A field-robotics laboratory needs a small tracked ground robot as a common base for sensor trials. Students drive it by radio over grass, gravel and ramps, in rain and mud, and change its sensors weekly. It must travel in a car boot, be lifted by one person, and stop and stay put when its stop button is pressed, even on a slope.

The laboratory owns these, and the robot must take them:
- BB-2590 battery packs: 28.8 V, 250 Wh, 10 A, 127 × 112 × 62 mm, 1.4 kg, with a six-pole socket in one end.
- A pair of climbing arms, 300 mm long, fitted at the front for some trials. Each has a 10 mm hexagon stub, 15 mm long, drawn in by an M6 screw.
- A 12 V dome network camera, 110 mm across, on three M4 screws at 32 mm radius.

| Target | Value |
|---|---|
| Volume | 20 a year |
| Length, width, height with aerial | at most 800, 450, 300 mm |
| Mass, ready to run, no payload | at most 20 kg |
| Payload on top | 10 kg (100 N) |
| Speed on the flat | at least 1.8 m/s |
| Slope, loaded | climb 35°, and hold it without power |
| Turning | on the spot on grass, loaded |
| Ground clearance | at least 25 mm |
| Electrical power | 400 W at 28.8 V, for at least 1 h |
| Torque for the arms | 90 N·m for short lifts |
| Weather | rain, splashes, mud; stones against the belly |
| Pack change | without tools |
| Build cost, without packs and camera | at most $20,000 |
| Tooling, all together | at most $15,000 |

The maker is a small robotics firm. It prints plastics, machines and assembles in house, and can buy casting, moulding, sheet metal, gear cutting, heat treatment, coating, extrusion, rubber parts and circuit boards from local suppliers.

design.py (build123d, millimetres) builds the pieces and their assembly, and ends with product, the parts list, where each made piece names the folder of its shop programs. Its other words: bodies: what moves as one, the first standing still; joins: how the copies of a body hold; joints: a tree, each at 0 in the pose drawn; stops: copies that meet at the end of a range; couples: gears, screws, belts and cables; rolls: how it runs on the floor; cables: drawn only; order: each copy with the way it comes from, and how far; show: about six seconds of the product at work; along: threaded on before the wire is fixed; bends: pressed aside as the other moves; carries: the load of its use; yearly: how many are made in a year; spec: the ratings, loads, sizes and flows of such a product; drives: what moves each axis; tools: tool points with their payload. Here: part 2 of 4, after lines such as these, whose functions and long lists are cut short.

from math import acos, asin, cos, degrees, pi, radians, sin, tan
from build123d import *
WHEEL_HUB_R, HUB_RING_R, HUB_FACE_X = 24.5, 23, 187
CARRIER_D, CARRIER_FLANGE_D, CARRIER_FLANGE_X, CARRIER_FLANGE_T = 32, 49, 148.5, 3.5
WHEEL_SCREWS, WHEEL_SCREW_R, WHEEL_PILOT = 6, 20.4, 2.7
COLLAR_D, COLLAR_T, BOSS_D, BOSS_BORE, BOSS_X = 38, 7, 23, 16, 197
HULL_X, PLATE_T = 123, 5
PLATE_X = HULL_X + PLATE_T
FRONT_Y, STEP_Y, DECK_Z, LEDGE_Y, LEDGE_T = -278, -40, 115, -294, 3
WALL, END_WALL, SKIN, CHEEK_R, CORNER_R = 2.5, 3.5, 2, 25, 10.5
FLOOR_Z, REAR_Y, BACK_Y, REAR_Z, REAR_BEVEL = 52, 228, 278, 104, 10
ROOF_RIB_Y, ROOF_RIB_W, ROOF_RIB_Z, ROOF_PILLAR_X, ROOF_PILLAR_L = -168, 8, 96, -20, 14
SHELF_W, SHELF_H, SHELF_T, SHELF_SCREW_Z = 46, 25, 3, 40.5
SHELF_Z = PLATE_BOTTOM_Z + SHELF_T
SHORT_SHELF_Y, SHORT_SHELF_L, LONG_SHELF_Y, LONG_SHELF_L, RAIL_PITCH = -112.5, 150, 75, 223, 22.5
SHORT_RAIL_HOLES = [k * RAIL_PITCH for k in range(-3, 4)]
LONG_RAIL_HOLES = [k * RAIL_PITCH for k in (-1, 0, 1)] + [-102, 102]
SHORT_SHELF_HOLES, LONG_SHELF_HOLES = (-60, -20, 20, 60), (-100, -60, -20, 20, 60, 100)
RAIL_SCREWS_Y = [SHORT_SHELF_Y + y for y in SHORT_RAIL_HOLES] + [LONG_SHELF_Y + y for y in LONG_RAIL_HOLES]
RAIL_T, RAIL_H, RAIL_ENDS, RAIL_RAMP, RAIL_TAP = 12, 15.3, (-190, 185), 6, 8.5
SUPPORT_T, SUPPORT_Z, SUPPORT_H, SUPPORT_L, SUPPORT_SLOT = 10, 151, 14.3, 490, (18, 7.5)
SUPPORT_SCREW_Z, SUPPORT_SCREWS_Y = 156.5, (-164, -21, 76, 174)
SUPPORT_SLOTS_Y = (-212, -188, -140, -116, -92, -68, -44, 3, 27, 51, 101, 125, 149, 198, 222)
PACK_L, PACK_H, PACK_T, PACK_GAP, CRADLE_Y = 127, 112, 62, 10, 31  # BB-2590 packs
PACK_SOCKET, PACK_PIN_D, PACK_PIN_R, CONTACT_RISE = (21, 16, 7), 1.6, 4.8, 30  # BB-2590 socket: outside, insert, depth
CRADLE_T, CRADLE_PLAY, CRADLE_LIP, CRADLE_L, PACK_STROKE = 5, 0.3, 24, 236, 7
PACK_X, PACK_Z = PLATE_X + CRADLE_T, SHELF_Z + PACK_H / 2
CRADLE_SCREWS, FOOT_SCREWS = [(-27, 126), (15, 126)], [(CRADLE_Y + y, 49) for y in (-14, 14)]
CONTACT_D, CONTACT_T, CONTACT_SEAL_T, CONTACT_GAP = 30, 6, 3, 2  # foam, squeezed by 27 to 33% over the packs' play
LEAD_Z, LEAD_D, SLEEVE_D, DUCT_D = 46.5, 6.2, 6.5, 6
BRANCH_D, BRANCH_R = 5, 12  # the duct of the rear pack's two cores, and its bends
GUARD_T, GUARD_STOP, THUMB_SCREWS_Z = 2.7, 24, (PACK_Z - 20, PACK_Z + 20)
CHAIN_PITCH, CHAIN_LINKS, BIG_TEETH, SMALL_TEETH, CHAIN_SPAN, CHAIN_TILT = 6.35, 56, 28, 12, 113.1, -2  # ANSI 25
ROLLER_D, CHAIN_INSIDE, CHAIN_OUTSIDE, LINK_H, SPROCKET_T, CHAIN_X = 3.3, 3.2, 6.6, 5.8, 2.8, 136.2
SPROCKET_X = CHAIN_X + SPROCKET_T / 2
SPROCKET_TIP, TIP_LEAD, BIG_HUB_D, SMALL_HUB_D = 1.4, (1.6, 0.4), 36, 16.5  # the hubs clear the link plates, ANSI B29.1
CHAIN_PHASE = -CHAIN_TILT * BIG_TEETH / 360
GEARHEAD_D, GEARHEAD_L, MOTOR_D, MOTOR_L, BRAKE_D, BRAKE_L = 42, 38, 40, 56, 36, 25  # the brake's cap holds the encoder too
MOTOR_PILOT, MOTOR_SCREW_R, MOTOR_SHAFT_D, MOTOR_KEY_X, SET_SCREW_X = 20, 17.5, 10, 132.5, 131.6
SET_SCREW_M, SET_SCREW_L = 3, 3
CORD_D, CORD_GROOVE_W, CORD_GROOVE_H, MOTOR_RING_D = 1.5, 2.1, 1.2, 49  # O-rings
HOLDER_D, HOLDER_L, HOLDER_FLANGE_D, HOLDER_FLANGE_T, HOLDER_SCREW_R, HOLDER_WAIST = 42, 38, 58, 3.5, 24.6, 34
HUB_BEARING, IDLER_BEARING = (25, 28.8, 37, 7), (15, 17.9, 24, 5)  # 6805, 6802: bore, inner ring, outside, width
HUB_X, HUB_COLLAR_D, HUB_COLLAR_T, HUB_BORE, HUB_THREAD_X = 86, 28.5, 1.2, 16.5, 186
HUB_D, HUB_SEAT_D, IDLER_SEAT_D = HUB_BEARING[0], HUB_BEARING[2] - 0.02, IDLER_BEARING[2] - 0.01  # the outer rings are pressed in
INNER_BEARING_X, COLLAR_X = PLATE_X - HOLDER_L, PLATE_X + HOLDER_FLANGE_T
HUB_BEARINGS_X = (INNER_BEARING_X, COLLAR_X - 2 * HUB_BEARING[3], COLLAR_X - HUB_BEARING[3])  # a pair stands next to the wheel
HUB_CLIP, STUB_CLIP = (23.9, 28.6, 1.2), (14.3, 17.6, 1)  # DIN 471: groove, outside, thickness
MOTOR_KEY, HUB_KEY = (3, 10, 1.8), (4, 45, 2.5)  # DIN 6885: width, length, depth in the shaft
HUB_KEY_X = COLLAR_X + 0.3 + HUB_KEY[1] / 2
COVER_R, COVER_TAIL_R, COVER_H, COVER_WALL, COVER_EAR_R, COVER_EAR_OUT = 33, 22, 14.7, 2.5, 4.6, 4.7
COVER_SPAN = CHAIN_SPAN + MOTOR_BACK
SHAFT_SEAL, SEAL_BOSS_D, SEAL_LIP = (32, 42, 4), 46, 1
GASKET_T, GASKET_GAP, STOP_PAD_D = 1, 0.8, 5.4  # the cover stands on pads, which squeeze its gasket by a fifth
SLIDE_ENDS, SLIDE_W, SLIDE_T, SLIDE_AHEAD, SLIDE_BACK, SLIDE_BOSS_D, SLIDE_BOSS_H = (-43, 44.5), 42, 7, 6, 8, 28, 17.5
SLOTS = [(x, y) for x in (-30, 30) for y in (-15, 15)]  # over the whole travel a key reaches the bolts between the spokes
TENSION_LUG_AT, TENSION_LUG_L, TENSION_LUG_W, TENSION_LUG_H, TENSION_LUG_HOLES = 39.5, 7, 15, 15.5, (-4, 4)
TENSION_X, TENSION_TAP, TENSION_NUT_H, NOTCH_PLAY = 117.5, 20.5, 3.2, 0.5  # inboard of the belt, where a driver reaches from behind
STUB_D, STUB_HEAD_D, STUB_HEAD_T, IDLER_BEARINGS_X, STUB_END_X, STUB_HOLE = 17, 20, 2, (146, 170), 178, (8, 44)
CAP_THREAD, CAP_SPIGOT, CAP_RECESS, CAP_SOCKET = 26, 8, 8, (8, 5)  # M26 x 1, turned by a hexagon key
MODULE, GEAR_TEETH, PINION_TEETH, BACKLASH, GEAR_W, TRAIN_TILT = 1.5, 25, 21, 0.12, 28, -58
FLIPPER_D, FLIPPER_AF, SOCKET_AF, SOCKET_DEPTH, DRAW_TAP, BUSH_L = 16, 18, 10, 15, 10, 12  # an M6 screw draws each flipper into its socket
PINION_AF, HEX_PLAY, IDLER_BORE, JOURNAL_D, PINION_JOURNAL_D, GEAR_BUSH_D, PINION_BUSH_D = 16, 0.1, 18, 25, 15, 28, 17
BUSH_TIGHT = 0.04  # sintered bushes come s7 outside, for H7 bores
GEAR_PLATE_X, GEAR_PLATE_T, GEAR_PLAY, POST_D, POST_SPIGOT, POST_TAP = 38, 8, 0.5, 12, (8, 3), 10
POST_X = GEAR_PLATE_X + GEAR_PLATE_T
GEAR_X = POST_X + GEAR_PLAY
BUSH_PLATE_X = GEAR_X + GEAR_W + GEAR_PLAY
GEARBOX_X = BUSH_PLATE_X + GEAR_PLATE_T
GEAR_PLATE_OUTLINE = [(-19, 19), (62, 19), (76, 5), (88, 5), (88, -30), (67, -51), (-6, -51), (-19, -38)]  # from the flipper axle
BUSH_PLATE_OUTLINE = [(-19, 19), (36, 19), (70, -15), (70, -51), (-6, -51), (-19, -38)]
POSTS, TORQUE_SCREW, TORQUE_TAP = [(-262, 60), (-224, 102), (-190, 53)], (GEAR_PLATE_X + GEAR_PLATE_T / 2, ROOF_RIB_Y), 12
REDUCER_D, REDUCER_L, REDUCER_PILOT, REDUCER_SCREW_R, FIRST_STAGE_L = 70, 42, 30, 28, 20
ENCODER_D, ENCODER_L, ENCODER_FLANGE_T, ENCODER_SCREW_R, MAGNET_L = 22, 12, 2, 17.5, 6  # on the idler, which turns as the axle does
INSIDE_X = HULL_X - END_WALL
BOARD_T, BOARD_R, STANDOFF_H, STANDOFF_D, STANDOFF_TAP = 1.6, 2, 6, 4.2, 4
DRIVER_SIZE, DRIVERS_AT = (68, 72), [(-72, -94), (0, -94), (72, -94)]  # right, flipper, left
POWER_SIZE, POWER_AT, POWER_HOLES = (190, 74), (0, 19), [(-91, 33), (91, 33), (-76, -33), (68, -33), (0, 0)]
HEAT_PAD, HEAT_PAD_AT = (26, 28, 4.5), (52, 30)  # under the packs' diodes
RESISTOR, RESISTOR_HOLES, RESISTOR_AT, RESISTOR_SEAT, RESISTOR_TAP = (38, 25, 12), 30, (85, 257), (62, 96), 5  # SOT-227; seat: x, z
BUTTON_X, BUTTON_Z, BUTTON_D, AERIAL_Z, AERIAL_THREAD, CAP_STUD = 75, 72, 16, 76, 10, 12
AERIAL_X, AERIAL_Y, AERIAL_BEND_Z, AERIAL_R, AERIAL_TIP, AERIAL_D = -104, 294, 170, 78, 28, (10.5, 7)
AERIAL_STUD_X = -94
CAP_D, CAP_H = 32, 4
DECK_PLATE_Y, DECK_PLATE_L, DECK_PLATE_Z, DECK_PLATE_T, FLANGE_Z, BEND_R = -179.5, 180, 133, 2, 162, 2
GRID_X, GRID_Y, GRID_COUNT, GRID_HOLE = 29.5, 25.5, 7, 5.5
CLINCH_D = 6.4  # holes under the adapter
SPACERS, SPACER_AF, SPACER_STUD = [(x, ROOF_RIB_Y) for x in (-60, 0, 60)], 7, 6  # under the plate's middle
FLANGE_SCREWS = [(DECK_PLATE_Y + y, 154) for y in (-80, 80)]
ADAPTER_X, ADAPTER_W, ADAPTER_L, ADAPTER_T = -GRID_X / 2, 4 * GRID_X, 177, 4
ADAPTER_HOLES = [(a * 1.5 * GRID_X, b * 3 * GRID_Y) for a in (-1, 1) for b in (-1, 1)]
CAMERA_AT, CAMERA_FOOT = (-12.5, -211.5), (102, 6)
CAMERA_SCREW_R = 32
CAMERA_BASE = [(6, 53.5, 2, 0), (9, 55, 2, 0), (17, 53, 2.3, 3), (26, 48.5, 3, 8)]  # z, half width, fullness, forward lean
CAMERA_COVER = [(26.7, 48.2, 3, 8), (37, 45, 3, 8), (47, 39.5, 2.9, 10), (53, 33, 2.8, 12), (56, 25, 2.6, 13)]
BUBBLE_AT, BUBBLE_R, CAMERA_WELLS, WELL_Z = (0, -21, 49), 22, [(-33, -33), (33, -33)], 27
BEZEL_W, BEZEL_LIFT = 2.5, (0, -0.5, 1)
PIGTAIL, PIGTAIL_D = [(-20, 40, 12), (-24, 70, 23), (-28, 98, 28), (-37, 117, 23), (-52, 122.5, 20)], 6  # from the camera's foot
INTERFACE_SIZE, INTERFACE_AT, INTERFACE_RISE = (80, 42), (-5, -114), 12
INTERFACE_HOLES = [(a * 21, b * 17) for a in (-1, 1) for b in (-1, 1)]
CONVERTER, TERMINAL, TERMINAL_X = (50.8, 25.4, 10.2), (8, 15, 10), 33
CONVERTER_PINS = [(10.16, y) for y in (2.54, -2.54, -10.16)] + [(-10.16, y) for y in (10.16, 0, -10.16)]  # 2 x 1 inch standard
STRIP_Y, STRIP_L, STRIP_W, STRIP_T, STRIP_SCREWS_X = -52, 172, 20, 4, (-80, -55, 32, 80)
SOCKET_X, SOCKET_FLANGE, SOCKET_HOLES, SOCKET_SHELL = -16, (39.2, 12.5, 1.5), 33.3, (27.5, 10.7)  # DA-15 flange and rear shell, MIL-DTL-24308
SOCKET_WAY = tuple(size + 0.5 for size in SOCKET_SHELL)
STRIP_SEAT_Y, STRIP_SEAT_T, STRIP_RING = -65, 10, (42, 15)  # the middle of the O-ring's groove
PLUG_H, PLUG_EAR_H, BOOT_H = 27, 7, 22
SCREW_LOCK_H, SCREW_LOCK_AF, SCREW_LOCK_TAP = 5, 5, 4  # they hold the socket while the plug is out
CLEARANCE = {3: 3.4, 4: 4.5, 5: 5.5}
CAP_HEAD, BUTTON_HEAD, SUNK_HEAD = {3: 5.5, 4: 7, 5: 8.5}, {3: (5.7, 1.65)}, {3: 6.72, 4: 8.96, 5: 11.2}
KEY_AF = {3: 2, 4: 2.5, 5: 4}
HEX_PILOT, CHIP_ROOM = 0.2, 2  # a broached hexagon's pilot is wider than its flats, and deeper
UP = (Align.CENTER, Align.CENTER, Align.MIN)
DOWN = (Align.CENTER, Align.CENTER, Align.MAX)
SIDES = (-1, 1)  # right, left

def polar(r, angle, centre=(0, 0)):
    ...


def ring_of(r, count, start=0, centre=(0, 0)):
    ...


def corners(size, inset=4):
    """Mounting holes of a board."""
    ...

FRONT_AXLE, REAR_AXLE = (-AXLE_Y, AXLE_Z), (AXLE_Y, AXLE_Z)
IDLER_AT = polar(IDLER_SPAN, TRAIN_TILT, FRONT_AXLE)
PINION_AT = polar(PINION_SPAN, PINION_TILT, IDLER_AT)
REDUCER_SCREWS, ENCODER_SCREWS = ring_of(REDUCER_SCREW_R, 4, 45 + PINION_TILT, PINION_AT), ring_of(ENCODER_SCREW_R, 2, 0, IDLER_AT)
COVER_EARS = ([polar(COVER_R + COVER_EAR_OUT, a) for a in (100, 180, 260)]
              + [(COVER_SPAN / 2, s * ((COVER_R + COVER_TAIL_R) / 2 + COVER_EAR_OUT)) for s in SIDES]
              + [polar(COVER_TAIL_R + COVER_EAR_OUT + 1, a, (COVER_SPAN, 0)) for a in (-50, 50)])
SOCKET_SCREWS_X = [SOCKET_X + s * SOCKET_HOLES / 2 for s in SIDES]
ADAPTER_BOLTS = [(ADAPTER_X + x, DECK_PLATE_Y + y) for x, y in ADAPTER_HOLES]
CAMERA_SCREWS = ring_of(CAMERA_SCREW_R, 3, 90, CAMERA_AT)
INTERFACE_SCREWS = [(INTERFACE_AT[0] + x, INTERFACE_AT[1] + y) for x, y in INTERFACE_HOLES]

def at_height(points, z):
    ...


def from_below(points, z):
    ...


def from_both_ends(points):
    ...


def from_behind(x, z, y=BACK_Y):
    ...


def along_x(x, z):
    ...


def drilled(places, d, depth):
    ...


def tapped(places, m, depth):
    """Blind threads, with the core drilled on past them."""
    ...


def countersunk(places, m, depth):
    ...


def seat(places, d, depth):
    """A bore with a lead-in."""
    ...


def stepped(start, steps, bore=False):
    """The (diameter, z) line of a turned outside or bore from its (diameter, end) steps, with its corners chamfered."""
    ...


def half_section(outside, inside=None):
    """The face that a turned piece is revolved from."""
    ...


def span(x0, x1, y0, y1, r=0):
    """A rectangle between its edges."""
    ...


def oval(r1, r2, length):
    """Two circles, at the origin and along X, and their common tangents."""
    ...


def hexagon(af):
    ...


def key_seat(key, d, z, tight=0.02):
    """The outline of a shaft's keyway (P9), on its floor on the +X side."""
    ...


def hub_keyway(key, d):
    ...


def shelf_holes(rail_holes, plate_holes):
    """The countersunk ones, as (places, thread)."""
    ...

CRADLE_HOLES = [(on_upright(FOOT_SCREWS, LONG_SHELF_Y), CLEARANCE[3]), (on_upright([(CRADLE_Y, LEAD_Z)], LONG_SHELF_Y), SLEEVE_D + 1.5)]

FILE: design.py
def shelf(length, rail_holes, plate_holes, plain_holes=()):
    """An angle along Y, with its corner at the origin."""
    with BuildPart() as angle:
        with BuildSketch(Plane.XZ):
            add([span(0, SHELF_W, 0, SHELF_T), span(0, SHELF_T, 0, SHELF_H)])
        extrude(amount=length / 2, both=True)
        for places, m in shelf_holes(rail_holes, plate_holes):
            countersunk(places, m, SHELF_T)
        for places, d in plain_holes:
            drilled(places, d, SHELF_T)
    return angle.part


def make_short_shelf():
    return shelf(SHORT_SHELF_L, SHORT_RAIL_HOLES, SHORT_SHELF_HOLES)


def make_long_shelf():
    return shelf(LONG_SHELF_L, LONG_RAIL_HOLES, LONG_SHELF_HOLES, CRADLE_HOLES)


def skid(y0, y1, height):
    """A rail's side view, with a lead-in for the belt at each end of its +Y edge."""
    with BuildSketch() as sketch:
        add(span(y0, y1, 0, height))
        fillet(sketch.vertices().group_by(Axis.Y)[-1], RAIL_RAMP)
    return sketch.sketch


def rail_hole(y):
    return Plane((y, 0, RAIL_T / 2), (1, 0, 0), (0, -1, 0)).location


def make_lower_rail():
    with BuildPart() as rail:
        extrude(skid(*RAIL_ENDS, RAIL_H), RAIL_T)
        tapped([rail_hole(y) for y in RAIL_SCREWS_Y], 3, RAIL_TAP)
    return rail.part


def make_upper_support():
    with BuildPart() as support:
        with BuildSketch():
            add(skid(-SUPPORT_L / 2, SUPPORT_L / 2, SUPPORT_H))
            with Locations(*[(y, SUPPORT_H / 2) for y in SUPPORT_SLOTS_Y]):
                SlotOverall(*SUPPORT_SLOT, mode=Mode.SUBTRACT)
        extrude(amount=SUPPORT_T)
        drilled([(y, SUPPORT_SCREW_Z - SUPPORT_Z, SUPPORT_T) for y in SUPPORT_SCREWS_Y], CLEARANCE[3], SUPPORT_T)
    return support.part


# Each pack goes in from the side, PACK_STROKE off the middle post, and is then slid onto its plug. A pack that lies any other way round
# meets the plug's shell, and the guard can't be closed.
GUARD_X, CONTACT_X = PACK_X + PACK_T, PACK_X + PACK_T / 2


def on_post(s, out):
    """The place of the front (-1) or rear (1) pack's plug, so far from the middle of the post."""
    return Plane((CONTACT_X, CRADLE_Y + s * out, PACK_Z + s * CONTACT_RISE), (1, 0, 0), (0, s, 0)).location


def branch_way():
    """In the cradle's post: from the packs' lead, past the front pack's plug, to the middle of the rear pack's."""
    lead, plug, middle, out = LEAD_Z - SHELF_Z, PACK_H / 2 + CONTACT_RISE, CONTACT_X - PLATE_X, SHELF_T + BRANCH_R
    with BuildLine(Plane.YZ) as way:
        FilletPolyline((lead, 0), (lead, out), (plug - middle + out, out), (plug, middle), radius=BRANCH_R)
    return way.wire()


def make_battery_cradle():
    """X runs aft from the middle post, Y up from the shelf, Z out from the side plate."""
    end, top, post = CRADLE_L / 2, PACK_H + CRADLE_PLAY, PACK_GAP / 2 - CRADLE_PLAY
    middle, lead, branch = CONTACT_X - PLATE_X, LEAD_Z - SHELF_Z, branch_way()
    with BuildPart() as cradle:
        with BuildSketch():
            add(span(-end, end, 0, top + 2))
            with Locations((0, 0), Rot(0, 180, 0)):
                add(span(18, end - 10, SHELF_H + 4, 82, r=8), mode=Mode.SUBTRACT)
        extrude(amount=CRADLE_T)
        extrude(span(-end, end, 0, SHELF_H - SHELF_T + 0.5), SHELF_T, mode=Mode.SUBTRACT)  # over the shelves' uprights
        extrude(span(-end, end, top, top + 2), CRADLE_LIP)
        # middle post, with the seats of the plugs and the ducts of their lead
        extrude(Pos(0, 0, CRADLE_T) * span(-post, post, 0, PACK_H), PACK_T - 0.2)
        drilled([Plane((s * post, PACK_H / 2 + s * CONTACT_RISE, middle), z_dir=(s, 0, 0)).location for s in SIDES],
                CONTACT_D + 0.2, CONTACT_GAP + CONTACT_T - CRADLE_PLAY)
        drilled([(0, lead, middle)], DUCT_D, middle)
        with BuildSketch(Plane(branch @ 0, z_dir=branch % 0)):
            Circle(BRANCH_D / 2)
        sweep(path=branch, mode=Mode.SUBTRACT)
        countersunk([(y - CRADLE_Y, z - SHELF_Z, CRADLE_T) for y, z in CRADLE_SCREWS + FOOT_SCREWS], 3, CRADLE_T)
        drilled([(0, z - SHELF_Z, CRADLE_T + PACK_T) for z in THUMB_SCREWS_Z], 5, 10)
    return cradle.part


def make_contact_seal():
    """Between a plug and its pack, round the shell."""
    return make_ring(PACK_SOCKET[0], CONTACT_D - 0.5, CONTACT_SEAL_T)


def make_battery_guard():
    """X runs aft from the middle post and Y up from the packs' middle; Z = 0 bears on the packs."""
    end, top, reach = PACK_GAP / 2 + PACK_L + 0.2, PACK_H / 2 + CRADLE_PLAY, GUARD_X - PLATE_X - SHELF_W - CRADLE_PLAY
    with BuildPart() as guard:
        with BuildSketch(Plane.XY.offset(-reach)):
            add(span(-end - GUARD_T, end + GUARD_T, -top - GUARD_T, top + GUARD_T, r=GUARD_T + 2))
        extrude(amount=reach + GUARD_T)
        # its flanges lie between the packs and the belt's lugs, and its corners keep the packs on their plugs
        with BuildSketch(Plane.XY.offset(-reach)):
            add(span(-end, end, -top, top, r=2))
        extrude(amount=reach, mode=Mode.SUBTRACT)
        chamfer(guard.faces().sort_by(Axis.Z)[0].inner_wires()[0].edges(), 1.5)
        with BuildSketch(Plane.XY.offset(-reach)):
            with Locations((0, 0), Rot(0, 180, 0)):
                add(span(end - 4, end + 10, GUARD_STOP - top, top - GUARD_STOP))
                add(span(20, end - 18, 14 - top, top - 14, r=10))
        extrude(amount=reach + GUARD_T, mode=Mode.SUBTRACT)
        drilled([(0, z - PACK_Z, GUARD_T) for z in THUMB_SCREWS_Z], CLEARANCE[4], GUARD_T)
    return guard.part


# ================================================================ track drive
# The turned pieces' z is the distance from the centre line.
RING_X = (INSIDE_X + HULL_X) / 2
HOLDER_OUTSIDE = stepped(INNER_BEARING_X, [(HOLDER_D - 0.04, RING_X - CORD_GROOVE_W / 2), (HOLDER_D - 2 * CORD_GROOVE_H, RING_X + CORD_GROOVE_W / 2),
                                           (HOLDER_D - 0.04, PLATE_X), (HOLDER_FLANGE_D, COLLAR_X)])
HOLDER_INSIDE = stepped(INNER_BEARING_X, [(HUB_SEAT_D, INNER_BEARING_X + HUB_BEARING[3]), (HOLDER_WAIST, HUB_BEARINGS_X[1]),
                                          (HUB_SEAT_D, COLLAR_X)], bore=True)


def make_bearing_holder():
    with BuildPart() as holder:
        revolve(half_section(HOLDER_OUTSIDE, HOLDER_INSIDE), Axis.Z)
        countersunk(at_height(ring_of(HOLDER_SCREW_R, 4, 45), COLLAR_X), 3, HOLDER_FLANGE_T)
    return holder.part


BUSH_D, OUTER_BUSH_X = FLIPPER_D + 2, BOSS_X - BUSH_L
HUB_OUTSIDE = stepped(HUB_X, [(HUB_D, INNER_BEARING_X - HUB_CLIP[2] - 0.1), (HUB_CLIP[0], INNER_BEARING_X), (HUB_D, COLLAR_X),
                              (HUB_COLLAR_D, COLLAR_X + HUB_COLLAR_T), (HUB_D - 0.02, HUB_THREAD_X - 3), (BOSS_D - 0.2, HUB_THREAD_X),
                              (HUB_D, HUB_FACE_X + COLLAR_T), (BOSS_D - 0.2, BOSS_X)])
HUB_INSIDE = stepped(HUB_X, [(BUSH_D, HUB_X + BUSH_L), (HUB_BORE, OUTER_BUSH_X - 1.8), (BUSH_D, BOSS_X)], bore=True)


def make_drive_hub():
    with BuildPart() as hub:
        revolve(half_section(HUB_OUTSIDE, HUB_INSIDE), Axis.Z)
        extrude(key_seat(HUB_KEY, HUB_D, HUB_KEY_X), HUB_D, mode=Mode.SUBTRACT)
    return hub.part


SPACER_START = INNER_BEARING_X + HUB_BEARING[3]
SPACER_OUTSIDE, SPACER_INSIDE = stepped(SPACER_START, [(HUB_COLLAR_D, HUB_BEARINGS_X[1])]), [(HUB_D + 0.2, SPACER_START), (HUB_D + 0.2, HUB_BEARINGS_X[1])]


def make_bearing_spacer():
    """Between the inner rings, so that the hub is pressed in without loading the balls."""
    with BuildPart() as spacer:
        revolve(half_section(SPACER_OUTSIDE, SPACER_INSIDE), Axis.Z)
    return spacer.part


def carrier_outside(start):
    return stepped(start, [(CARRIER_D, CARRIER_FLANGE_X), (CARRIER_FLANGE_D, CARRIER_FLANGE_X + CARRIER_FLANGE_T), (CARRIER_D, HUB_FACE_X)])


CARRIER_HOLES, CARRIER_HOLE_D = ring_of(WHEEL_SCREW_R, WHEEL_SCREWS, 30), 3.8
DRIVE_CARRIER_OUTSIDE, DRIVE_CARRIER_INSIDE = carrier_outside(SPROCKET_X), stepped(SPROCKET_X, [(HUB_D, HUB_FACE_X)], bore=True)


def make_drive_carrier():
    with BuildPart() as carrier:
        revolve(half_section(DRIVE_CARRIER_OUTSIDE, DRIVE_CARRIER_INSIDE), Axis.Z)
        extrude(hub_keyway(HUB_KEY, HUB_D), HUB_FACE_X, mode=Mode.SUBTRACT)
        drilled(from_below(CARRIER_HOLES, CARRIER_FLANGE_X), CARRIER_HOLE_D, CARRIER_FLANGE_T)
    return carrier.part


def pitch_radius(teeth):
    return CHAIN_PITCH / 2 / sin(pi / teeth)


def sprocket_blank(teeth, hub_d, hub_x):
    """The hub, and a rim whose sides are tapered to lead the chain in."""
    tip, face = round(2 * (pitch_radius(teeth) + SPROCKET_TIP), 1), SPROCKET_X - SPROCKET_T
    land = tip - 2 * TIP_LEAD[0]
    return [(hub_d, hub_x), (hub_d, face), (land, face), (tip, face + TIP_LEAD[1]), (tip, SPROCKET_X - TIP_LEAD[1]), (land, SPROCKET_X)]


def tooth_gaps(teeth):
    """ANSI 25, with a gap on +X."""
    r = pitch_radius(teeth)
    with BuildSketch() as gap:
        with Locations((r, 0)):
            Circle(ROLLER_D / 2 + 0.02)
        Polygon((r - 0.7, -1.45), (r + 2, -2.9), (r + 2, 2.9), (r - 0.7, 1.45), align=None)
    with BuildSketch() as gaps:
        with PolarLocations(0, teeth):
            add(gap.sketch)
    return gaps.sketch


def sprocket(teeth, blank, bore, key):
    with BuildPart() as wheel:
        revolve(half_section(blank, stepped(blank[0][1], [(bore, SPROCKET_X)], bore=True)), Axis.Z)
        extrude(Pos(0, 0, SPROCKET_X) * tooth_gaps(teeth), -SPROCKET_T, mode=Mode.SUBTRACT)
        extrude(hub_keyway(key, bore), SPROCKET_X, mode=Mode.SUBTRACT)
    return wheel.part


HUB_SPROCKET_BLANK = sprocket_blank(BIG_TEETH, BIG_HUB_D, COLLAR_X + HUB_COLLAR_T)
MOTOR_SPROCKET_BLANK = sprocket_blank(SMALL_TEETH, SMALL_HUB_D, PLATE_X + 0.6)


def set_screw_place(r=SMALL_HUB_D / 2):
    """Opposite the key."""
    return Rot(0, 0, 180) * along_x(r, SET_SCREW_X)


def make_hub_sprocket():
    return sprocket(BIG_TEETH, HUB_SPROCKET_BLANK, HUB_D, HUB_KEY)


def make_motor_sprocket():
    with BuildPart() as wheel:
        add(sprocket(SMALL_TEETH, MOTOR_SPROCKET_BLANK, MOTOR_SHAFT_D, MOTOR_KEY))
        drilled([set_screw_place()], SET_SCREW_M, SMALL_HUB_D / 2)
    return wheel.part


def cover_outline():
    with BuildSketch() as sketch:
        add(oval(COVER_R + COVER_WALL, COVER_TAIL_R + COVER_WALL, COVER_SPAN))
        with Locations(*COVER_EARS):
            Circle(COVER_EAR_R)
        fillet([v for v in sketch.vertices() if any(abs((Vector(v) - Vector(e)).length - COVER_EAR_R) < 0.01 for e in COVER_EARS)], 4.5)
    return sketch.sketch


def make_chain_cover():
    seal_z = COVER_H - SEAL_LIP - SHAFT_SEAL[2]
    with BuildPart() as cover:
        extrude(cover_outline(), COVER_H)
        extrude(oval(COVER_R, COVER_TAIL_R, COVER_SPAN), COVER_H - SKIN, mode=Mode.SUBTRACT)
        with Locations((0, 0, seal_z)):
            Cylinder(SEAL_BOSS_D / 2, SHAFT_SEAL[2], align=UP)
        seat(from_below([(0, 0)], seal_z), SHAFT_SEAL[1], SHAFT_SEAL[2])
        drilled([(0, 0, COVER_H)], CARRIER_D + 2, COVER_H)
        with Locations(*COVER_EARS):
            Cylinder(STOP_PAD_D / 2, GASKET_GAP, align=DOWN)
        countersunk(at_height(COVER_EARS, COVER_H), 3, COVER_H + GASKET_GAP)
    return cover.part


def make_cover_gasket():
    with BuildPart() as gasket:
        with BuildSketch():
            add(cover_outline())
            add(oval(COVER_R, COVER_TAIL_R, COVER_SPAN), mode=Mode.SUBTRACT)
            with Locations(*COVER_EARS):
                Circle(STOP_PAD_D / 2 + 0.2, mode=Mode.SUBTRACT)
        extrude(amount=GASKET_T)
    return gasket.part


# ================================================================ idlers
SLOT_L, SLOT_W, SLIDE_R, STUB_RECESS_D, TENSION_LUG_TAP = SLIDE_AHEAD + SLIDE_BACK + 4, 4.2, 3, 22, 8
LUG_HOLES = [(TENSION_LUG_AT, z) for z in TENSION_LUG_HOLES]


def slide_outline():
    return span(*SLIDE_ENDS, -SLIDE_W / 2, SLIDE_W / 2, r=SLIDE_R)


def make_idler_holder():
    with BuildPart() as holder:
        with BuildSketch():
            add(slide_outline())
            with Locations(*SLOTS):
                SlotOverall(SLOT_L, SLOT_W, mode=Mode.SUBTRACT)
        extrude(amount=SLIDE_T)
        Cylinder(SLIDE_BOSS_D / 2, SLIDE_BOSS_H, align=UP)
        drilled(from_below([(0, 0)], 0), STUB_RECESS_D, STUB_HEAD_T + 0.2)
        seat(from_below([(0, 0)], STUB_HEAD_T + 0.2), STUB_D, SLIDE_BOSS_H)
        countersunk(at_height(LUG_HOLES, SLIDE_T), 3, SLIDE_T)
    return holder.part


def tension_hole():
    return along_x(TENSION_LUG_L / 2, TENSION_X - PLATE_X)


def make_tension_lug():
    """It hangs from the idler holder, through the side plate's notch."""
    with BuildPart() as lug:
        extrude(span(-TENSION_LUG_L / 2, TENSION_LUG_L / 2, -TENSION_LUG_W / 2, TENSION_LUG_W / 2, r=1), -TENSION_LUG_H)
        tapped([(0, z, 0) for z in TENSION_LUG_HOLES], 3, TENSION_LUG_TAP)
        drilled([tension_hole()], CLEARANCE[4] - 0.3, TENSION_LUG_L)
    return lug.part


# the bearings' inner rings stand still and slide on by hand
STUB_CLIP_X, STUB_JOURNAL = IDLER_BEARINGS_X[1] + IDLER_BEARING[3], IDLER_BEARING[0] - 0.02
STUB_OUTSIDE = stepped(PLATE_X + 0.2, [(STUB_HEAD_D, PLATE_X + 0.2 + STUB_HEAD_T), (STUB_D + 0.04, PLATE_X + SLIDE_BOSS_H - 0.5),
                                       (STUB_D - 0.2, IDLER_BEARINGS_X[0]), (STUB_JOURNAL, STUB_CLIP_X),
                                       (STUB_CLIP[0], STUB_CLIP_X + STUB_CLIP[2] + 0.1), (STUB_JOURNAL, STUB_END_X)])


def make_stub_axle():
    with BuildPart() as stub:
        revolve(half_section(STUB_OUTSIDE), Axis.Z)
        drilled([(0, 0, STUB_END_X)], *STUB_HOLE)
    return stub.part


IDLER_CARRIER_OUTSIDE = carrier_outside(IDLER_BEARINGS_X[0])
CAP_TAP = CAP_SPIGOT + 1
IDLER_CARRIER_INSIDE = stepped(IDLER_BEARINGS_X[0], [(IDLER_SEAT_D, IDLER_BEARINGS_X[0] + IDLER_BEARING[3]), (22, IDLER_BEARINGS_X[1]),
                                                     (IDLER_SEAT_D, STUB_CLIP_X + 0.5), (CAP_THREAD - 1, HUB_FACE_X)], bore=True)


def make_idler_carrier():
    with BuildPart() as carrier:
        revolve(half_section(IDLER_CARRIER_OUTSIDE, IDLER_CARRIER_INSIDE), Axis.Z)
        drilled([(0, 0, HUB_FACE_X)], CAP_THREAD, CAP_TAP)
        drilled(from_below(CARRIER_HOLES, CARRIER_FLANGE_X), CARRIER_HOLE_D, CARRIER_FLANGE_T)
    return carrier.part


CAP_RELIEF, CAP_FLOOR = (CAP_THREAD - 1.6, HUB_FACE_X - 2), BOSS_X - CAP_RECESS
CAP_OUTSIDE = stepped(HUB_FACE_X - CAP_SPIGOT, [(CAP_THREAD, CAP_RELIEF[1]), (CAP_RELIEF[0], HUB_FACE_X), (COLLAR_D - 2, HUB_FACE_X + COLLAR_T - 1),
                                                (BOSS_D, BOSS_X)])


def hexagon_socket(place, af, depth):
    """Broached, in a pilot hole that leaves room for the chips."""
    drilled([place], af + HEX_PILOT, depth + CHIP_ROOM)
    extrude(place * hexagon(af), -depth, mode=Mode.SUBTRACT)


def make_hub_cap():
    with BuildPart() as cap:
        revolve(half_section(CAP_OUTSIDE), Axis.Z)
        drilled([(0, 0, BOSS_X)], BOSS_BORE, CAP_RECESS)
        hexagon_socket(Pos(0, 0, CAP_FLOOR), *CAP_SOCKET)
    return cap.part


# ================================================================ flipper drive
def gear_outline(teeth):
    """20 degree involute teeth, one of them on +X."""
    pitch, pressure = MODULE * teeth / 2, radians(20)
    base, root, tip = pitch * cos(pressure), pitch - 1.25 * MODULE, pitch + MODULE

    def half_angle(r):
        at = acos(min(base / r, 1))
        return degrees((pi * MODULE / 2 - BACKLASH) / (2 * pitch) + tan(pressure) - pressure - tan(at) + at)

    radii = [base + (tip - base) * f for f in (0, 0.12, 0.35, 0.65, 1)]
    with BuildSketch() as sketch:
        with BuildLine():
            for k in range(teeth):
                middle, step = 360 * k / teeth, 360 / teeth
                for s in SIDES:
                    Line(polar(root, middle + s * (half_angle(base) + 0.6)), polar(base, middle + s * half_angle(base)))
                    Spline(*[polar(r, middle + s * half_angle(r)) for r in radii])
                CenterArc((0, 0), tip, middle - half_angle(tip), 2 * half_angle(tip))
                CenterArc((0, 0), root, middle + half_angle(base) + 0.6, step - 2 * (half_angle(base) + 0.6))
        make_face()
    return sketch.sketch


# The three gears run in bushes between two plates, so the teeth's forces stay in this frame. The frame rides on the flipper axle,
# and one screw in the roof's rib takes its torque.
JOURNAL_L, GEAR_JOURNAL = GEAR_PLATE_T, JOURNAL_D - 0.04


def gear_blank(teeth, journal=None):
    """With a journal of that diameter at each end."""
    tip = MODULE * (teeth + 2)
    if not journal:
        return [(tip, 0), (tip, GEAR_W)]
    return [*stepped(-JOURNAL_L, [(journal, 0)])[:2], (journal, 0), (tip, 0), (tip, GEAR_W), (journal, GEAR_W),
            *stepped(GEAR_W, [(journal, GEAR_W + JOURNAL_L)])[2:]]


def gear(teeth, bore, journal=None, hexagonal=True):
    """A hexagon is broached in a pilot a little over its size across the flats."""
    blank = gear_blank(teeth, journal)
    start, end = blank[0][1], blank[-1][1]
    with BuildPart() as wheel:
        extrude(gear_outline(teeth), GEAR_W)
        if journal:
            revolve(half_section([p for p in blank if p[0] <= journal]), Axis.Z)
        seat([(0, 0, end)] + from_below([(0, 0)], start), bore + HEX_PILOT * hexagonal, (end - start) / 2)
        if hexagonal:
            extrude(Pos(0, 0, start) * hexagon(bore), end - start, mode=Mode.SUBTRACT)
    return wheel.part


def make_axle_gear():
    return gear(GEAR_TEETH, FLIPPER_AF + HEX_PLAY, GEAR_JOURNAL)


def make_idler_gear():
    return gear(GEAR_TEETH, IDLER_BORE, GEAR_JOURNAL, hexagonal=False)


def make_pinion():
    return gear(PINION_TEETH, PINION_AF + HEX_PLAY)


FLIPPER_SHOULDER_X, FLIPPER_COLLAR_D, FLIPPER_COLLAR_L = HUB_X - 1.6, FLIPPER_AF - 0.2, 6  # 0.6 of end play at each bush's flange
FLIPPER_HEX_X, FLIPPER_CORNERS = (GEAR_PLATE_X - 2, GEARBOX_X), FLIPPER_AF + 3
FLIPPER_ENDS = [Pos(0, 0, BOSS_X), *from_below([(0, 0)], -BOSS_X)]


def flipper_outside(journal):
    return stepped(-BOSS_X, [(journal, -FLIPPER_SHOULDER_X), (FLIPPER_COLLAR_D, FLIPPER_COLLAR_L - FLIPPER_SHOULDER_X), (FLIPPER_D - 1, FLIPPER_HEX_X[0]),
                             (FLIPPER_CORNERS, FLIPPER_HEX_X[1]), (FLIPPER_COLLAR_D, FLIPPER_SHOULDER_X), (journal, BOSS_X)])


def make_flipper_axle():
    """From hexagon bar, which stays as drawn where the gear sits."""
    with BuildPart() as axle:
        extrude(hexagon(FLIPPER_AF), BOSS_X, both=True)
        revolve(half_section(flipper_outside(FLIPPER_D - 0.04)), Axis.Z, mode=Mode.INTERSECT)
        for end in FLIPPER_ENDS:
            hexagon_socket(end, SOCKET_AF, SOCKET_DEPTH)
            tapped([end * Pos(0, 0, -SOCKET_DEPTH - CHIP_ROOM)], 6, DRAW_TAP)
    return axle.part


def from_axle(points):
    return [(y - FRONT_AXLE[0], z - FRONT_AXLE[1]) for y, z in points]


def frame_outline(corners):
    """The seat under the roof's rib keeps its corner."""
    with BuildSketch() as sketch:
        Polygon(*corners[::-1], align=None)
        fillet([v for v in sketch.vertices() if v.X + FRONT_AXLE[0] < ROOF_RIB_Y or v.Y < 0], 7)
    return sketch.sketch


def frame_bores(pinion):
    return list(zip(from_axle([FRONT_AXLE, IDLER_AT, PINION_AT]), (GEAR_BUSH_D, GEAR_BUSH_D, pinion)))


def frame_plate(corners, pinion, gear_side, outer_side):
    """The sides are the functions that put points on each face."""
    with BuildPart() as plate:
        extrude(frame_outline(corners), GEAR_PLATE_T)
        for at, d in frame_bores(pinion):
            seat(gear_side([at]), d, GEAR_PLATE_T)
        seat(gear_side(from_axle(POSTS)), POST_SPIGOT[0], POST_SPIGOT[1] + 0.3)
        countersunk(outer_side(from_axle(POSTS)), 4, GEAR_PLATE_T)
    return plate.part


def upper_face(points):
    return at_height(points, GEAR_PLATE_T)


def lower_face(points):
    return from_below(points, 0)


def torque_hole():
    return Plane((*from_axle([(ROOF_RIB_Y, ROOF_RIB_Z)])[0], GEAR_PLATE_T / 2), z_dir=(0, 1, 0)).location


def make_gear_plate():
    with BuildPart() as plate:
        add(frame_plate(GEAR_PLATE_OUTLINE, REDUCER_PILOT, upper_face, lower_face))
        countersunk(upper_face(from_axle(REDUCER_SCREWS)), 5, GEAR_PLATE_T)
        tapped([torque_hole()], 4, TORQUE_TAP)
    return plate.part


def make_bush_plate():
    with BuildPart() as plate:
        add(frame_plate(BUSH_PLATE_OUTLINE, PINION_BUSH_D, lower_face, upper_face))
        drilled(upper_face(from_axle(ENCODER_SCREWS)), 3, GEAR_PLATE_T)
    return plate.part


POST_ENDS = (POST_X - POST_SPIGOT[1], BUSH_PLATE_X + POST_SPIGOT[1])
POST_OUTSIDE = stepped(POST_ENDS[0], [(POST_SPIGOT[0] - 0.02, POST_X), (POST_D, BUSH_PLATE_X), (POST_SPIGOT[0] - 0.02, POST_ENDS[1])])

def make_post():
    with BuildPart() as post:
        revolve(half_section(POST_OUTSIDE), Axis.Z)
        tapped([(0, 0, POST_ENDS[1])] + from_below([(0, 0)], POST_ENDS[0]), 4, POST_TAP)
    return post.part


# ================================================================ payload
def make_payload_plate():
    height = FLANGE_Z - DECK_PLATE_Z
    with BuildPart() as plate:
        with BuildSketch(Plane.XZ):
            add(span(-HULL_X, HULL_X, 0, 2 * height, r=BEND_R + DECK_PLATE_T))
            add(span(DECK_PLATE_T - HULL_X, HULL_X - DECK_PLATE_T, DECK_PLATE_T, 2 * height, r=BEND_R), mode=Mode.SUBTRACT)
            add(span(-HULL_X, HULL_X, 0, height), mode=Mode.INTERSECT)
        extrude(amount=DECK_PLATE_L / 2, both=True)
        with GridLocations(GRID_X, GRID_Y, GRID_COUNT, GRID_COUNT):
            Hole(GRID_HOLE / 2)
        drilled([(x, y - DECK_PLATE_Y, DECK_PLATE_T) for x, y in ADAPTER_BOLTS], CLINCH_D, DECK_PLATE_T)
        for (y, z), d in FLANGE_HOLES:
            drilled(from_both_ends([(y - DECK_PLATE_Y, z - DECK_PLATE_Z)]), d, DECK_PLATE_T)
    return plate.part


FLANGE_HOLES = [(p, CLEARANCE[4]) for p in FLANGE_SCREWS] + [((SUPPORT_SCREWS_Y[0], SUPPORT_SCREW_Z), CLEARANCE[3])]


def on_adapter(points):
    return [(x - ADAPTER_X, y - DECK_PLATE_Y) for x, y in points]


def make_camera_adapter():
    with BuildPart() as adapter:
        with BuildSketch():
            RectangleRounded(ADAPTER_W, ADAPTER_L, 2)
        extrude(amount=ADAPTER_T)
        drilled(at_height(ADAPTER_HOLES, ADAPTER_T), CLEARANCE[5], ADAPTER_T)
        drilled(at_height(on_adapter(INTERFACE_SCREWS), ADAPTER_T), STANDOFF_D, ADAPTER_T)
        countersunk(from_below(on_adapter(CAMERA_SCREWS), 0), 4, ADAPTER_T)
    return adapter.part


def socket_way():
    return span(-SOCKET_WAY[0] / 2, SOCKET_WAY[0] / 2, -SOCKET_WAY[1] / 2, SOCKET_WAY[1] / 2, r=3.5)


def strip_groove():
    with BuildSketch() as groove:
        SlotOverall(*[size + CORD_GROOVE_W for size in STRIP_RING])
        SlotOverall(*[size - CORD_GROOVE_W for size in STRIP_RING], mode=Mode.SUBTRACT)
    return groove.sketch


def make_connector_strip():
    with BuildPart() as strip:
        with BuildSketch():
            RectangleRounded(STRIP_L, STRIP_W, 2)
            add(Pos(SOCKET_X, 0) * socket_way(), mode=Mode.SUBTRACT)
        extrude(amount=STRIP_T)
        drilled([(x, 0, STRIP_T) for x in STRIP_SCREWS_X], CLEARANCE[3], STRIP_T)
        drilled([(x, 0, STRIP_T) for x in SOCKET_SCREWS_X], 3, STRIP_T)
    return strip.part


# ================================================================ circuit boards
def bare_board(size, holes):
    with BuildPart() as board:
        with BuildSketch():
            RectangleRounded(*size, BOARD_R)
            with Locations(*holes):
                Circle(1.6, mode=Mode.SUBTRACT)
        extrude(amount=BOARD_T)
    return board.part


def make_driver_board():
    return bare_board(DRIVER_SIZE, corners(DRIVER_SIZE))


def make_power_board():
    return bare_board(POWER_SIZE, POWER_HOLES)


def make_interface_board():
    with BuildPart() as board:
        add(bare_board(INTERFACE_SIZE, INTERFACE_HOLES))
        drilled(at_height(CONVERTER_PINS, BOARD_T), 1.4, BOARD_T)
    return board.part


# ================================================================ bought: fasteners
def screw(m, length, head, sunk=False):
    """A socket screw from the (diameter, z) line of its head; the shank points to -Z."""
    with BuildPart() as part:
        revolve(half_section([(0.8 * m, -length), (m, 0.1 * m - length), *head]), Axis.Z)
        with BuildSketch(Plane.XY.offset(head[-1][1])):
            RegularPolygon(KEY_AF[m] / 2, 6, major_radius=False)
        extrude(amount=-0.35 * m, mode=Mode.SUBTRACT)
    return part.part


def make_cap_screw(m, length):
    return screw(m, length, [(m, 0), (CAP_HEAD[m], 0), (CAP_HEAD[m], 0.9 * m), (0.9 * CAP_HEAD[m], m)])


def make_button_screw(m, length):
    d, h = BUTTON_HEAD[m]
    return screw(m, length, [(m, 0), (d, 0), (d, 0.15 * h), (0.82 * d, 0.6 * h), (0.48 * d, h)])


def make_sunk_screw(m, length):
    return screw(m, length, [(m, (m - SUNK_HEAD[m]) / 2), (SUNK_HEAD[m], 0)])


def make_set_screw(m=SET_SCREW_M, length=SET_SCREW_L):
    with BuildPart() as part:
        revolve(half_section([(0.78 * m, -length), (m, 0.12 * m - length), (m, 0)]), Axis.Z)
        with BuildSketch():
            RegularPolygon(m / 4, 6, major_radius=False)
        extrude(amount=-0.39 * m, mode=Mode.SUBTRACT)
    return part.part


def make_insert(m=4, length=8):
    with BuildPart() as part:
        revolve(half_section([(m + 1, -length), (m + 1, 0)], [(m, -length), (m, 0)]), Axis.Z)
    return part.part


def make_blind_standoff():
    with BuildPart() as part:
        Cylinder(STANDOFF_D / 2, STANDOFF_H, align=UP)
        drilled([(0, 0, STANDOFF_H)], 3, STANDOFF_TAP)
    return part.part


def make_clinch_nut():
    with BuildPart() as part:
        revolve(half_section([(CLINCH_D, -0.9), (CLINCH_D, 0), (8.7, 0), (8.7, 2)], [(5, -0.9), (5, 2)]), Axis.Z)
    return part.part


def make_tapping_screw(d=3.5, length=16):
    with BuildPart() as part:
        revolve(half_section([(0.7, -length), (d, 2.8 - length), (d, 0), (6.6, 0), (6.6, 1.7), (4.5, 2.9)]), Axis.Z)
    return part.part


def make_nut(d, af, height):
    with BuildPart() as nut:
        with BuildSketch():
            RegularPolygon(af / 2, 6, major_radius=False)
            Circle(d / 2, mode=Mode.SUBTRACT)
        extrude(amount=height)
    return nut.part


def make_spacer(m=4):
    with BuildPart() as spacer:
        extrude(hexagon(SPACER_AF), DECK_PLATE_Z - DECK_Z)
        Cylinder(m / 2, SPACER_STUD, align=DOWN)
    return spacer.part


def make_thumb_screw(m=4, length=10):
    with BuildPart() as part:
        revolve(half_section([(m, -length), (m, 0), (15, 0), (16, 0.5), (16, 3), (15, 3.5)]), Axis.Z)
    return part.part


def make_ring(bore, outside, height):
    """A washer, bush, standoff, insert or seal."""
    with BuildPart() as ring:
        revolve(half_section([(outside, 0), (outside, height)], [(bore, 0), (bore, height)]), Axis.Z)
    return ring.part


def make_pin(d, length):
    with BuildPart() as pin:
        revolve(half_section(stepped(0, [(d, length)])), Axis.Z)
    return pin.part


def make_bush(bore, outside, length):
    return make_ring(bore, outside + BUSH_TIGHT, length)


def make_flanged_bush():
    with BuildPart() as bush:
        add([make_bush(FLIPPER_D, BUSH_D, BUSH_L - 1), Pos(0, 0, -1) * make_ring(FLIPPER_D, 23, 1)])
    return bush.part


def make_o_ring(bore, cord):
    with BuildPart() as ring:
        Torus((bore + cord) / 2, cord / 2)
    return ring.part


def make_strip_o_ring():
    r, half = STRIP_RING[1] / 2, (STRIP_RING[0] - STRIP_RING[1]) / 2
    with BuildPart() as ring:
        with BuildLine() as path:
            Line((-half, r), (half, r))
            CenterArc((half, 0), r, 90, -180)
            Line((half, -r), (-half, -r))
            CenterArc((-half, 0), r, 270, -180)
        with BuildSketch(Plane((-half, r, 0), z_dir=(1, 0, 0))):
            Circle(CORD_D / 2)
        sweep(path=path.wire())
    return ring.part


def make_circlip(groove, outside, thickness):
    with BuildPart() as clip:
        add(make_ring(groove, outside, thickness))
        extrude(span(0, outside, -1, 1), thickness, mode=Mode.SUBTRACT)
    return clip.part


def make_key(key, d):
    with BuildPart() as part:
        extrude(key_seat(key, d, 0, tight=0), key[0])
    return part.part


def make_locknut():
    with BuildPart() as nut:
        revolve(half_section([(32, 0), (COLLAR_D, 1.7), (COLLAR_D, COLLAR_T)], [(HUB_D, 0), (HUB_D, COLLAR_T)]), Axis.Z)
        with PolarLocations(COLLAR_D / 2, 4):
            Box(4, 5, COLLAR_T, align=UP, mode=Mode.SUBTRACT)
    return nut.part


def make_inner_ring(bearing):
    return make_ring(bearing[0], bearing[1], bearing[3])


def make_outer_ring(bearing):
    """With its balls and seals."""
    bore, inner, outside, width = bearing
    land = (inner + outside) / 2
    with BuildPart() as ring:
        revolve(half_section([(outside, 0), (outside, width)], [(land, 0), (land, 0.3), (inner + 0.1, 0.3), (inner + 0.1, width - 0.3),
                                                                (land, width - 0.3), (land, width)]), Axis.Z)
    return ring.part


# ================================================================ bought: drives
def motor_steps(end):
    """Brake and motor, up to the gearhead at this z."""
    return end - MOTOR_L - BRAKE_L, [(BRAKE_D, end - MOTOR_L), (MOTOR_D, end)]


def make_track_motor():
    """Encoder, brake, motor and planetary gearhead; Z = 0 is the mounting face."""
    back, steps = motor_steps(-GEARHEAD_L)
    with BuildPart() as motor:
        revolve(half_section(stepped(back, [*steps, (GEARHEAD_D, 0), (MOTOR_PILOT - 0.03, 2)])), Axis.Z)
        drilled([(0, 0, 2)], MOTOR_SHAFT_D + 0.06, 14)
        drilled(at_height(ring_of(MOTOR_SCREW_R, 4), 0), 3, 8)
    return motor.part


def make_track_motor_shaft():
    with BuildPart() as shaft:
        revolve(half_section(stepped(-12, [(MOTOR_SHAFT_D - 0.02, SPROCKET_X - HULL_X + 1)])), Axis.Z)
        extrude(key_seat(MOTOR_KEY, MOTOR_SHAFT_D, MOTOR_KEY_X - HULL_X), MOTOR_SHAFT_D, mode=Mode.SUBTRACT)
    return shaft.part


def chain_rollers():
    """The rollers' centres, counted from the far side of the hub's sprocket."""
    big, small = pitch_radius(BIG_TEETH), pitch_radius(SMALL_TEETH)
    lean = degrees(acos((big - small) / CHAIN_SPAN))
    on_big, on_small = (180 - lean) * BIG_TEETH / 360, lean * SMALL_TEETH / 360
    start, end = Vector(polar(big, lean)), Vector(polar(small, lean, (CHAIN_SPAN, 0)))
    centres = []
    for k in range(CHAIN_LINKS):
        links = (k + CHAIN_PHASE + CHAIN_LINKS / 2) % CHAIN_LINKS - CHAIN_LINKS / 2
        run, left = abs(links), CHAIN_LINKS / 2 - abs(links)
        if run <= on_big:
            p = Vector(polar(big, 180 - run * 360 / BIG_TEETH))
        elif left <= on_small:
            p = Vector(polar(small, left * 360 / SMALL_TEETH, (CHAIN_SPAN, 0)))
        else:
            p = start + (end - start) * ((run - on_big) / (CHAIN_LINKS / 2 - on_big - on_small))
        centres.append((p.X, -p.Y if links > 0 else p.Y))
    return centres


def make_chain():
    big, small = pitch_radius(BIG_TEETH), pitch_radius(SMALL_TEETH)
    with BuildPart() as chain:
        with BuildSketch(*[Plane.XY.offset(z) for z in (CHAIN_INSIDE / 2, -CHAIN_OUTSIDE / 2)]):
            add(oval(big + 2, small + 2, CHAIN_SPAN))
            add(oval(big - 2, small - 2, CHAIN_SPAN), mode=Mode.SUBTRACT)
            with Locations(*chain_rollers()):
                Circle(LINK_H / 2)
        extrude(amount=(CHAIN_OUTSIDE - CHAIN_INSIDE) / 2)
        with Locations(*chain_rollers()):
            Cylinder(ROLLER_D / 2, CHAIN_INSIDE)
    return chain.part


def make_flipper_motor():
    """Encoder, brake, motor, planetary stage, strain-wave gearhead and slip clutch; Z = 0 is the mounting face."""
    back, steps = motor_steps(-REDUCER_L - FIRST_STAGE_L)
    with BuildPart() as motor:
        revolve(half_section(stepped(back, [*steps, (GEARHEAD_D, -REDUCER_L), (REDUCER_D, 0), (REDUCER_PILOT - 0.03, 4)])), Axis.Z)
        drilled([(0, 0, 4)], 22.06, 20)
        drilled(at_height(ring_of(REDUCER_SCREW_R, 4, 45), 0), 5, 10)
    return motor.part


def make_flipper_motor_shaft():
    """A hexagon for the pinion, and a journal beyond it."""
    start, end = GEAR_X - GEAR_PLATE_X, GEARBOX_X - GEAR_PLAY - GEAR_PLATE_X
    with BuildPart() as shaft:
        revolve(half_section(stepped(-16, [(22, start), (PINION_JOURNAL_D - 0.04, end)])), Axis.Z)
        extrude(Pos(0, 0, start) * hexagon(PINION_AF), GEAR_W)
    return shaft.part


def make_axle_encoder():
    with BuildPart() as encoder:
        with BuildSketch():
            SlotCenterToCenter(2 * ENCODER_SCREW_R, 8)
            Circle(GEAR_BUSH_D / 2 + 1)
        extrude(amount=ENCODER_FLANGE_T)
        Cylinder(ENCODER_D / 2, ENCODER_L, align=UP)
        drilled(at_height(ring_of(ENCODER_SCREW_R, 2), ENCODER_FLANGE_T), CLEARANCE[3], ENCODER_FLANGE_T)
    return encoder.part


# ================================================================ bought: electrics
def make_battery():
    """Z = 0 is the end with the socket, which lies on the Z axis."""
    outside, insert, depth = PACK_SOCKET
    with BuildPart() as pack:
        with Locations((0, CONTACT_RISE, 0)):
            Box(PACK_T, PACK_H, PACK_L, align=UP)
        fillet(pack.edges(), 4)
        add(make_ring(insert, outside, depth), mode=Mode.SUBTRACT)
        drilled(from_below(ring_of(PACK_PIN_R, 6), 0), PACK_PIN_D, depth)
    return pack.part


def make_contact_block():
    """The pack's mating plug: a shell and six pins on a potted body."""
    outside, insert, _ = PACK_SOCKET
    reach = CONTACT_GAP + PACK_STROKE - 1
    with BuildPart() as block:
        Cylinder(CONTACT_D / 2, CONTACT_T, align=DOWN)
        add(make_ring(insert + 0.6, outside - 0.6, reach))
        with PolarLocations(PACK_PIN_R, 6):
            Cylinder(PACK_PIN_D / 2, reach - 1, align=UP)
    return block.part


def make_brake_resistor():
    """Z = 0 is its base plate."""
    length, width, height = RESISTOR
    with BuildPart() as resistor:
        extrude(span(-length / 2, length / 2, -width / 2, width / 2, r=3), height)
        with GridLocations(RESISTOR_HOLES + 6, 0, 2, 1), Locations((0, 0, 2)):
            Box(15, 9, height, align=UP, mode=Mode.SUBTRACT)
        drilled(at_height(ring_of(RESISTOR_HOLES / 2, 2), 2), CLEARANCE[4], 2)
    return resistor.part


def make_heat_pad():
    with BuildPart() as pad:
        Box(*HEAT_PAD)
    return pad.part


def make_module(size, holes, height):
    """A board-level module with its shield can."""
    with BuildPart() as module:
        add(bare_board(size, holes))
        Box(size[0] - 16, size[1] - 2, height, align=UP)
    return module.part


def panel_switch(*head):
    with BuildPart() as button:
        revolve(half_section([(13, -22), (13, -12), (BUTTON_D, -12), (BUTTON_D, 0), (20, 0), (20, 3), (13, 3), *head]), Axis.Z)
    return button.part


def make_stop_button():
    return panel_switch((13, 6), (22, 6), (22, 9), (16, 12))


def make_power_switch():
    return panel_switch((13, 4.5))


def make_satellite_antenna():
    with BuildPart() as cap:
        revolve(half_section([(CAP_STUD, -9), (CAP_STUD, 0), (CAP_D, 0), (CAP_D, CAP_H - 1), (CAP_D - 2, CAP_H)]), Axis.Z)
        drilled(at_height(ring_of(12, 3, 30), CAP_H), 3, 1)
    return cap.part


def make_aerial():
    """A whip on a right-angle bulkhead base; the origin is where its stud meets the rear wall."""
    x, out, rise = AERIAL_X - AERIAL_STUD_X, AERIAL_Y - BACK_Y, AERIAL_BEND_Z - AERIAL_Z
    root, tip = AERIAL_D
    with BuildPart() as aerial:
        with BuildLine(Plane.XZ.offset(-out)) as path:
            Line((x, 22), (x, rise))
            CenterArc((x + AERIAL_R, rise), AERIAL_R, 180, -90)
            Line((x + AERIAL_R, rise + AERIAL_R), (x + AERIAL_R + AERIAL_TIP, rise + AERIAL_R))
        for k in range(13):
            with BuildSketch(Plane(path.wire() @ (k / 12), (0, 1, 0), path.wire() % (k / 12))):
                Circle((root + (tip - root) * k / 12) / 2)
        loft()
        with Locations((x, out, 0)):
            Cylinder(7, 24, align=UP)
        with Locations((x / 2, out / 2 + 4, 0)):
            Box(25, out + 8, 18)
        with Locations(from_behind(0, 0, y=0)):
            Cylinder(AERIAL_THREAD / 2, 9, align=DOWN)
    return aerial.part


def make_payload_socket():
    with BuildPart() as socket:
        with BuildSketch():
            RectangleRounded(*SOCKET_FLANGE[:2], 1.5)
            with GridLocations(SOCKET_HOLES, 0, 2, 1):
                Circle(1.6, mode=Mode.SUBTRACT)
        extrude(amount=SOCKET_FLANGE[2])
        with BuildSketch():
            RectangleRounded(*SOCKET_SHELL, 3.4)
        extrude(amount=-STRIP_T - STRIP_SEAT_T)
    return socket.part


def make_screw_lock():
    with BuildPart() as post:
        with BuildSketch():
            RegularPolygon(SCREW_LOCK_AF / 2, 6, major_radius=False, rotation=30)
        extrude(amount=SCREW_LOCK_H)
        Cylinder(1.5, SCREW_LOCK_H, align=DOWN)
        drilled([(0, 0, SCREW_LOCK_H)], 3, SCREW_LOCK_TAP)
    return post.part


def make_payload_plug():
    with BuildPart() as plug:
        with BuildSketch():
            RectangleRounded(SOCKET_FLANGE[0] + 1, 15, 3)
            with GridLocations(SOCKET_HOLES, 0, 2, 1):
                Circle(1.6, mode=Mode.SUBTRACT)
        extrude(amount=PLUG_EAR_H)
        with GridLocations(SOCKET_HOLES + 2, 0, 2, 1):
            Box(8.5, 16, SCREW_LOCK_H, align=UP, mode=Mode.SUBTRACT)
        for z, width, depth in ((PLUG_EAR_H, 26.5, 15), (17, 26.5, 17), (PLUG_H, 16, 15.9)):
            with BuildSketch(Plane.XY.offset(z)):
                RectangleRounded(width, depth, 7)
        loft(ruled=True)
    return plug.part


def make_plug_boot():
    with BuildPart() as boot:
        revolve(half_section([(13, 0), (13, 8), (11, 11), (10, BOOT_H)]), Axis.Z)
    return boot.part


def make_coupler():
    with BuildPart() as coupler:
        revolve(half_section([(7, 0), (10, 7), (17, 12), (19, 16), (19, 31), (17, 35)]), Axis.Z)
        with Locations((0, 0, 35)):
            Box(11.8, 8.2, 10, align=DOWN, mode=Mode.SUBTRACT)
        with Locations((0, 4.5, 32)):
            Box(6, 1.4, 4, align=DOWN, mode=Mode.SUBTRACT)
    return coupler.part


def make_network_plug():
    with BuildPart() as plug:
        with Locations((0, 0, 35)):
            Box(11.7, 8.1, 10, align=DOWN)
            Box(13.5, 10, 13, align=UP)
        with Locations((0, 4.2, 31.9)):
            Box(5, 0.8, 3, align=DOWN)  # latch
        with Locations((0, 6, 35)):
            Box(7, 3, 17, align=UP)
    return plug.part


def make_converter():
    with BuildPart() as converter:
        Box(*CONVERTER, align=UP)
        fillet(converter.edges().filter_by(Axis.Z), 1)
        with Locations(*CONVERTER_PINS):
            Cylinder(0.5, BOARD_T + 1, align=DOWN)
    return converter.part


def make_terminal():
    with BuildPart() as terminal:
        Box(*TERMINAL, align=UP)
        chamfer(terminal.edges().filter_by(Axis.Y).group_by(Axis.Z)[-1], 1.5)
        drilled([(0, y, TERMINAL[2]) for y in (-5, 0, 5)], 3, 2)
    return terminal.part


def camera_shell(rows):
    with BuildPart() as shell:
        for z, half, fullness, lean in rows:
            with BuildSketch(Plane(Location((0, 0, z), (lean, 0, 0)))):
                with BuildLine():
                    ways = [polar(1, 15 * k) for k in range(24)]
                    reach = [half / (abs(u) ** fullness + abs(v) ** fullness) ** (1 / fullness) for u, v in ways]
                    Spline(*[(r * u, r * v) for r, (u, v) in zip(reach, ways)], periodic=True)
                make_face()
        loft()
    return shell.part


def make_camera_base():
    with BuildPart() as base:
        Cylinder(CAMERA_FOOT[0] / 2, CAMERA_FOOT[1], align=UP)
        add(camera_shell(CAMERA_BASE))
        drilled(from_below(ring_of(CAMERA_SCREW_R, 3, 90), 0), 4, 9)
        # the camera's own lead
        with BuildLine() as path:
            Spline(*PIGTAIL, tangents=((0, 1, 0.2), (-1, 0, 0)))
        with BuildSketch(Plane(path.line @ 0, z_dir=path.line % 0)):
            Circle(PIGTAIL_D / 2)
        sweep(path=path.line)
    return base.part


def make_camera_seal():
    (z0, half, fullness, lean), z1 = CAMERA_BASE[-1], CAMERA_COVER[0][0]
    return camera_shell([(z, half - 0.7, fullness, lean) for z in (z0, z1)])


def make_camera_cover():
    shell = camera_shell(CAMERA_COVER)
    with BuildPart() as bezel:
        add(Pos(*BEZEL_LIFT) * shell)
        with Locations(BUBBLE_AT):
            Sphere(BUBBLE_R + BEZEL_W, mode=Mode.INTERSECT)
    with BuildPart() as cover:
        add([shell, bezel.part])
        with Locations(BUBBLE_AT):
            Sphere(BUBBLE_R, mode=Mode.SUBTRACT)
        drilled(at_height(CAMERA_WELLS, 2 * WELL_Z), 7, WELL_Z)
    return cover.part
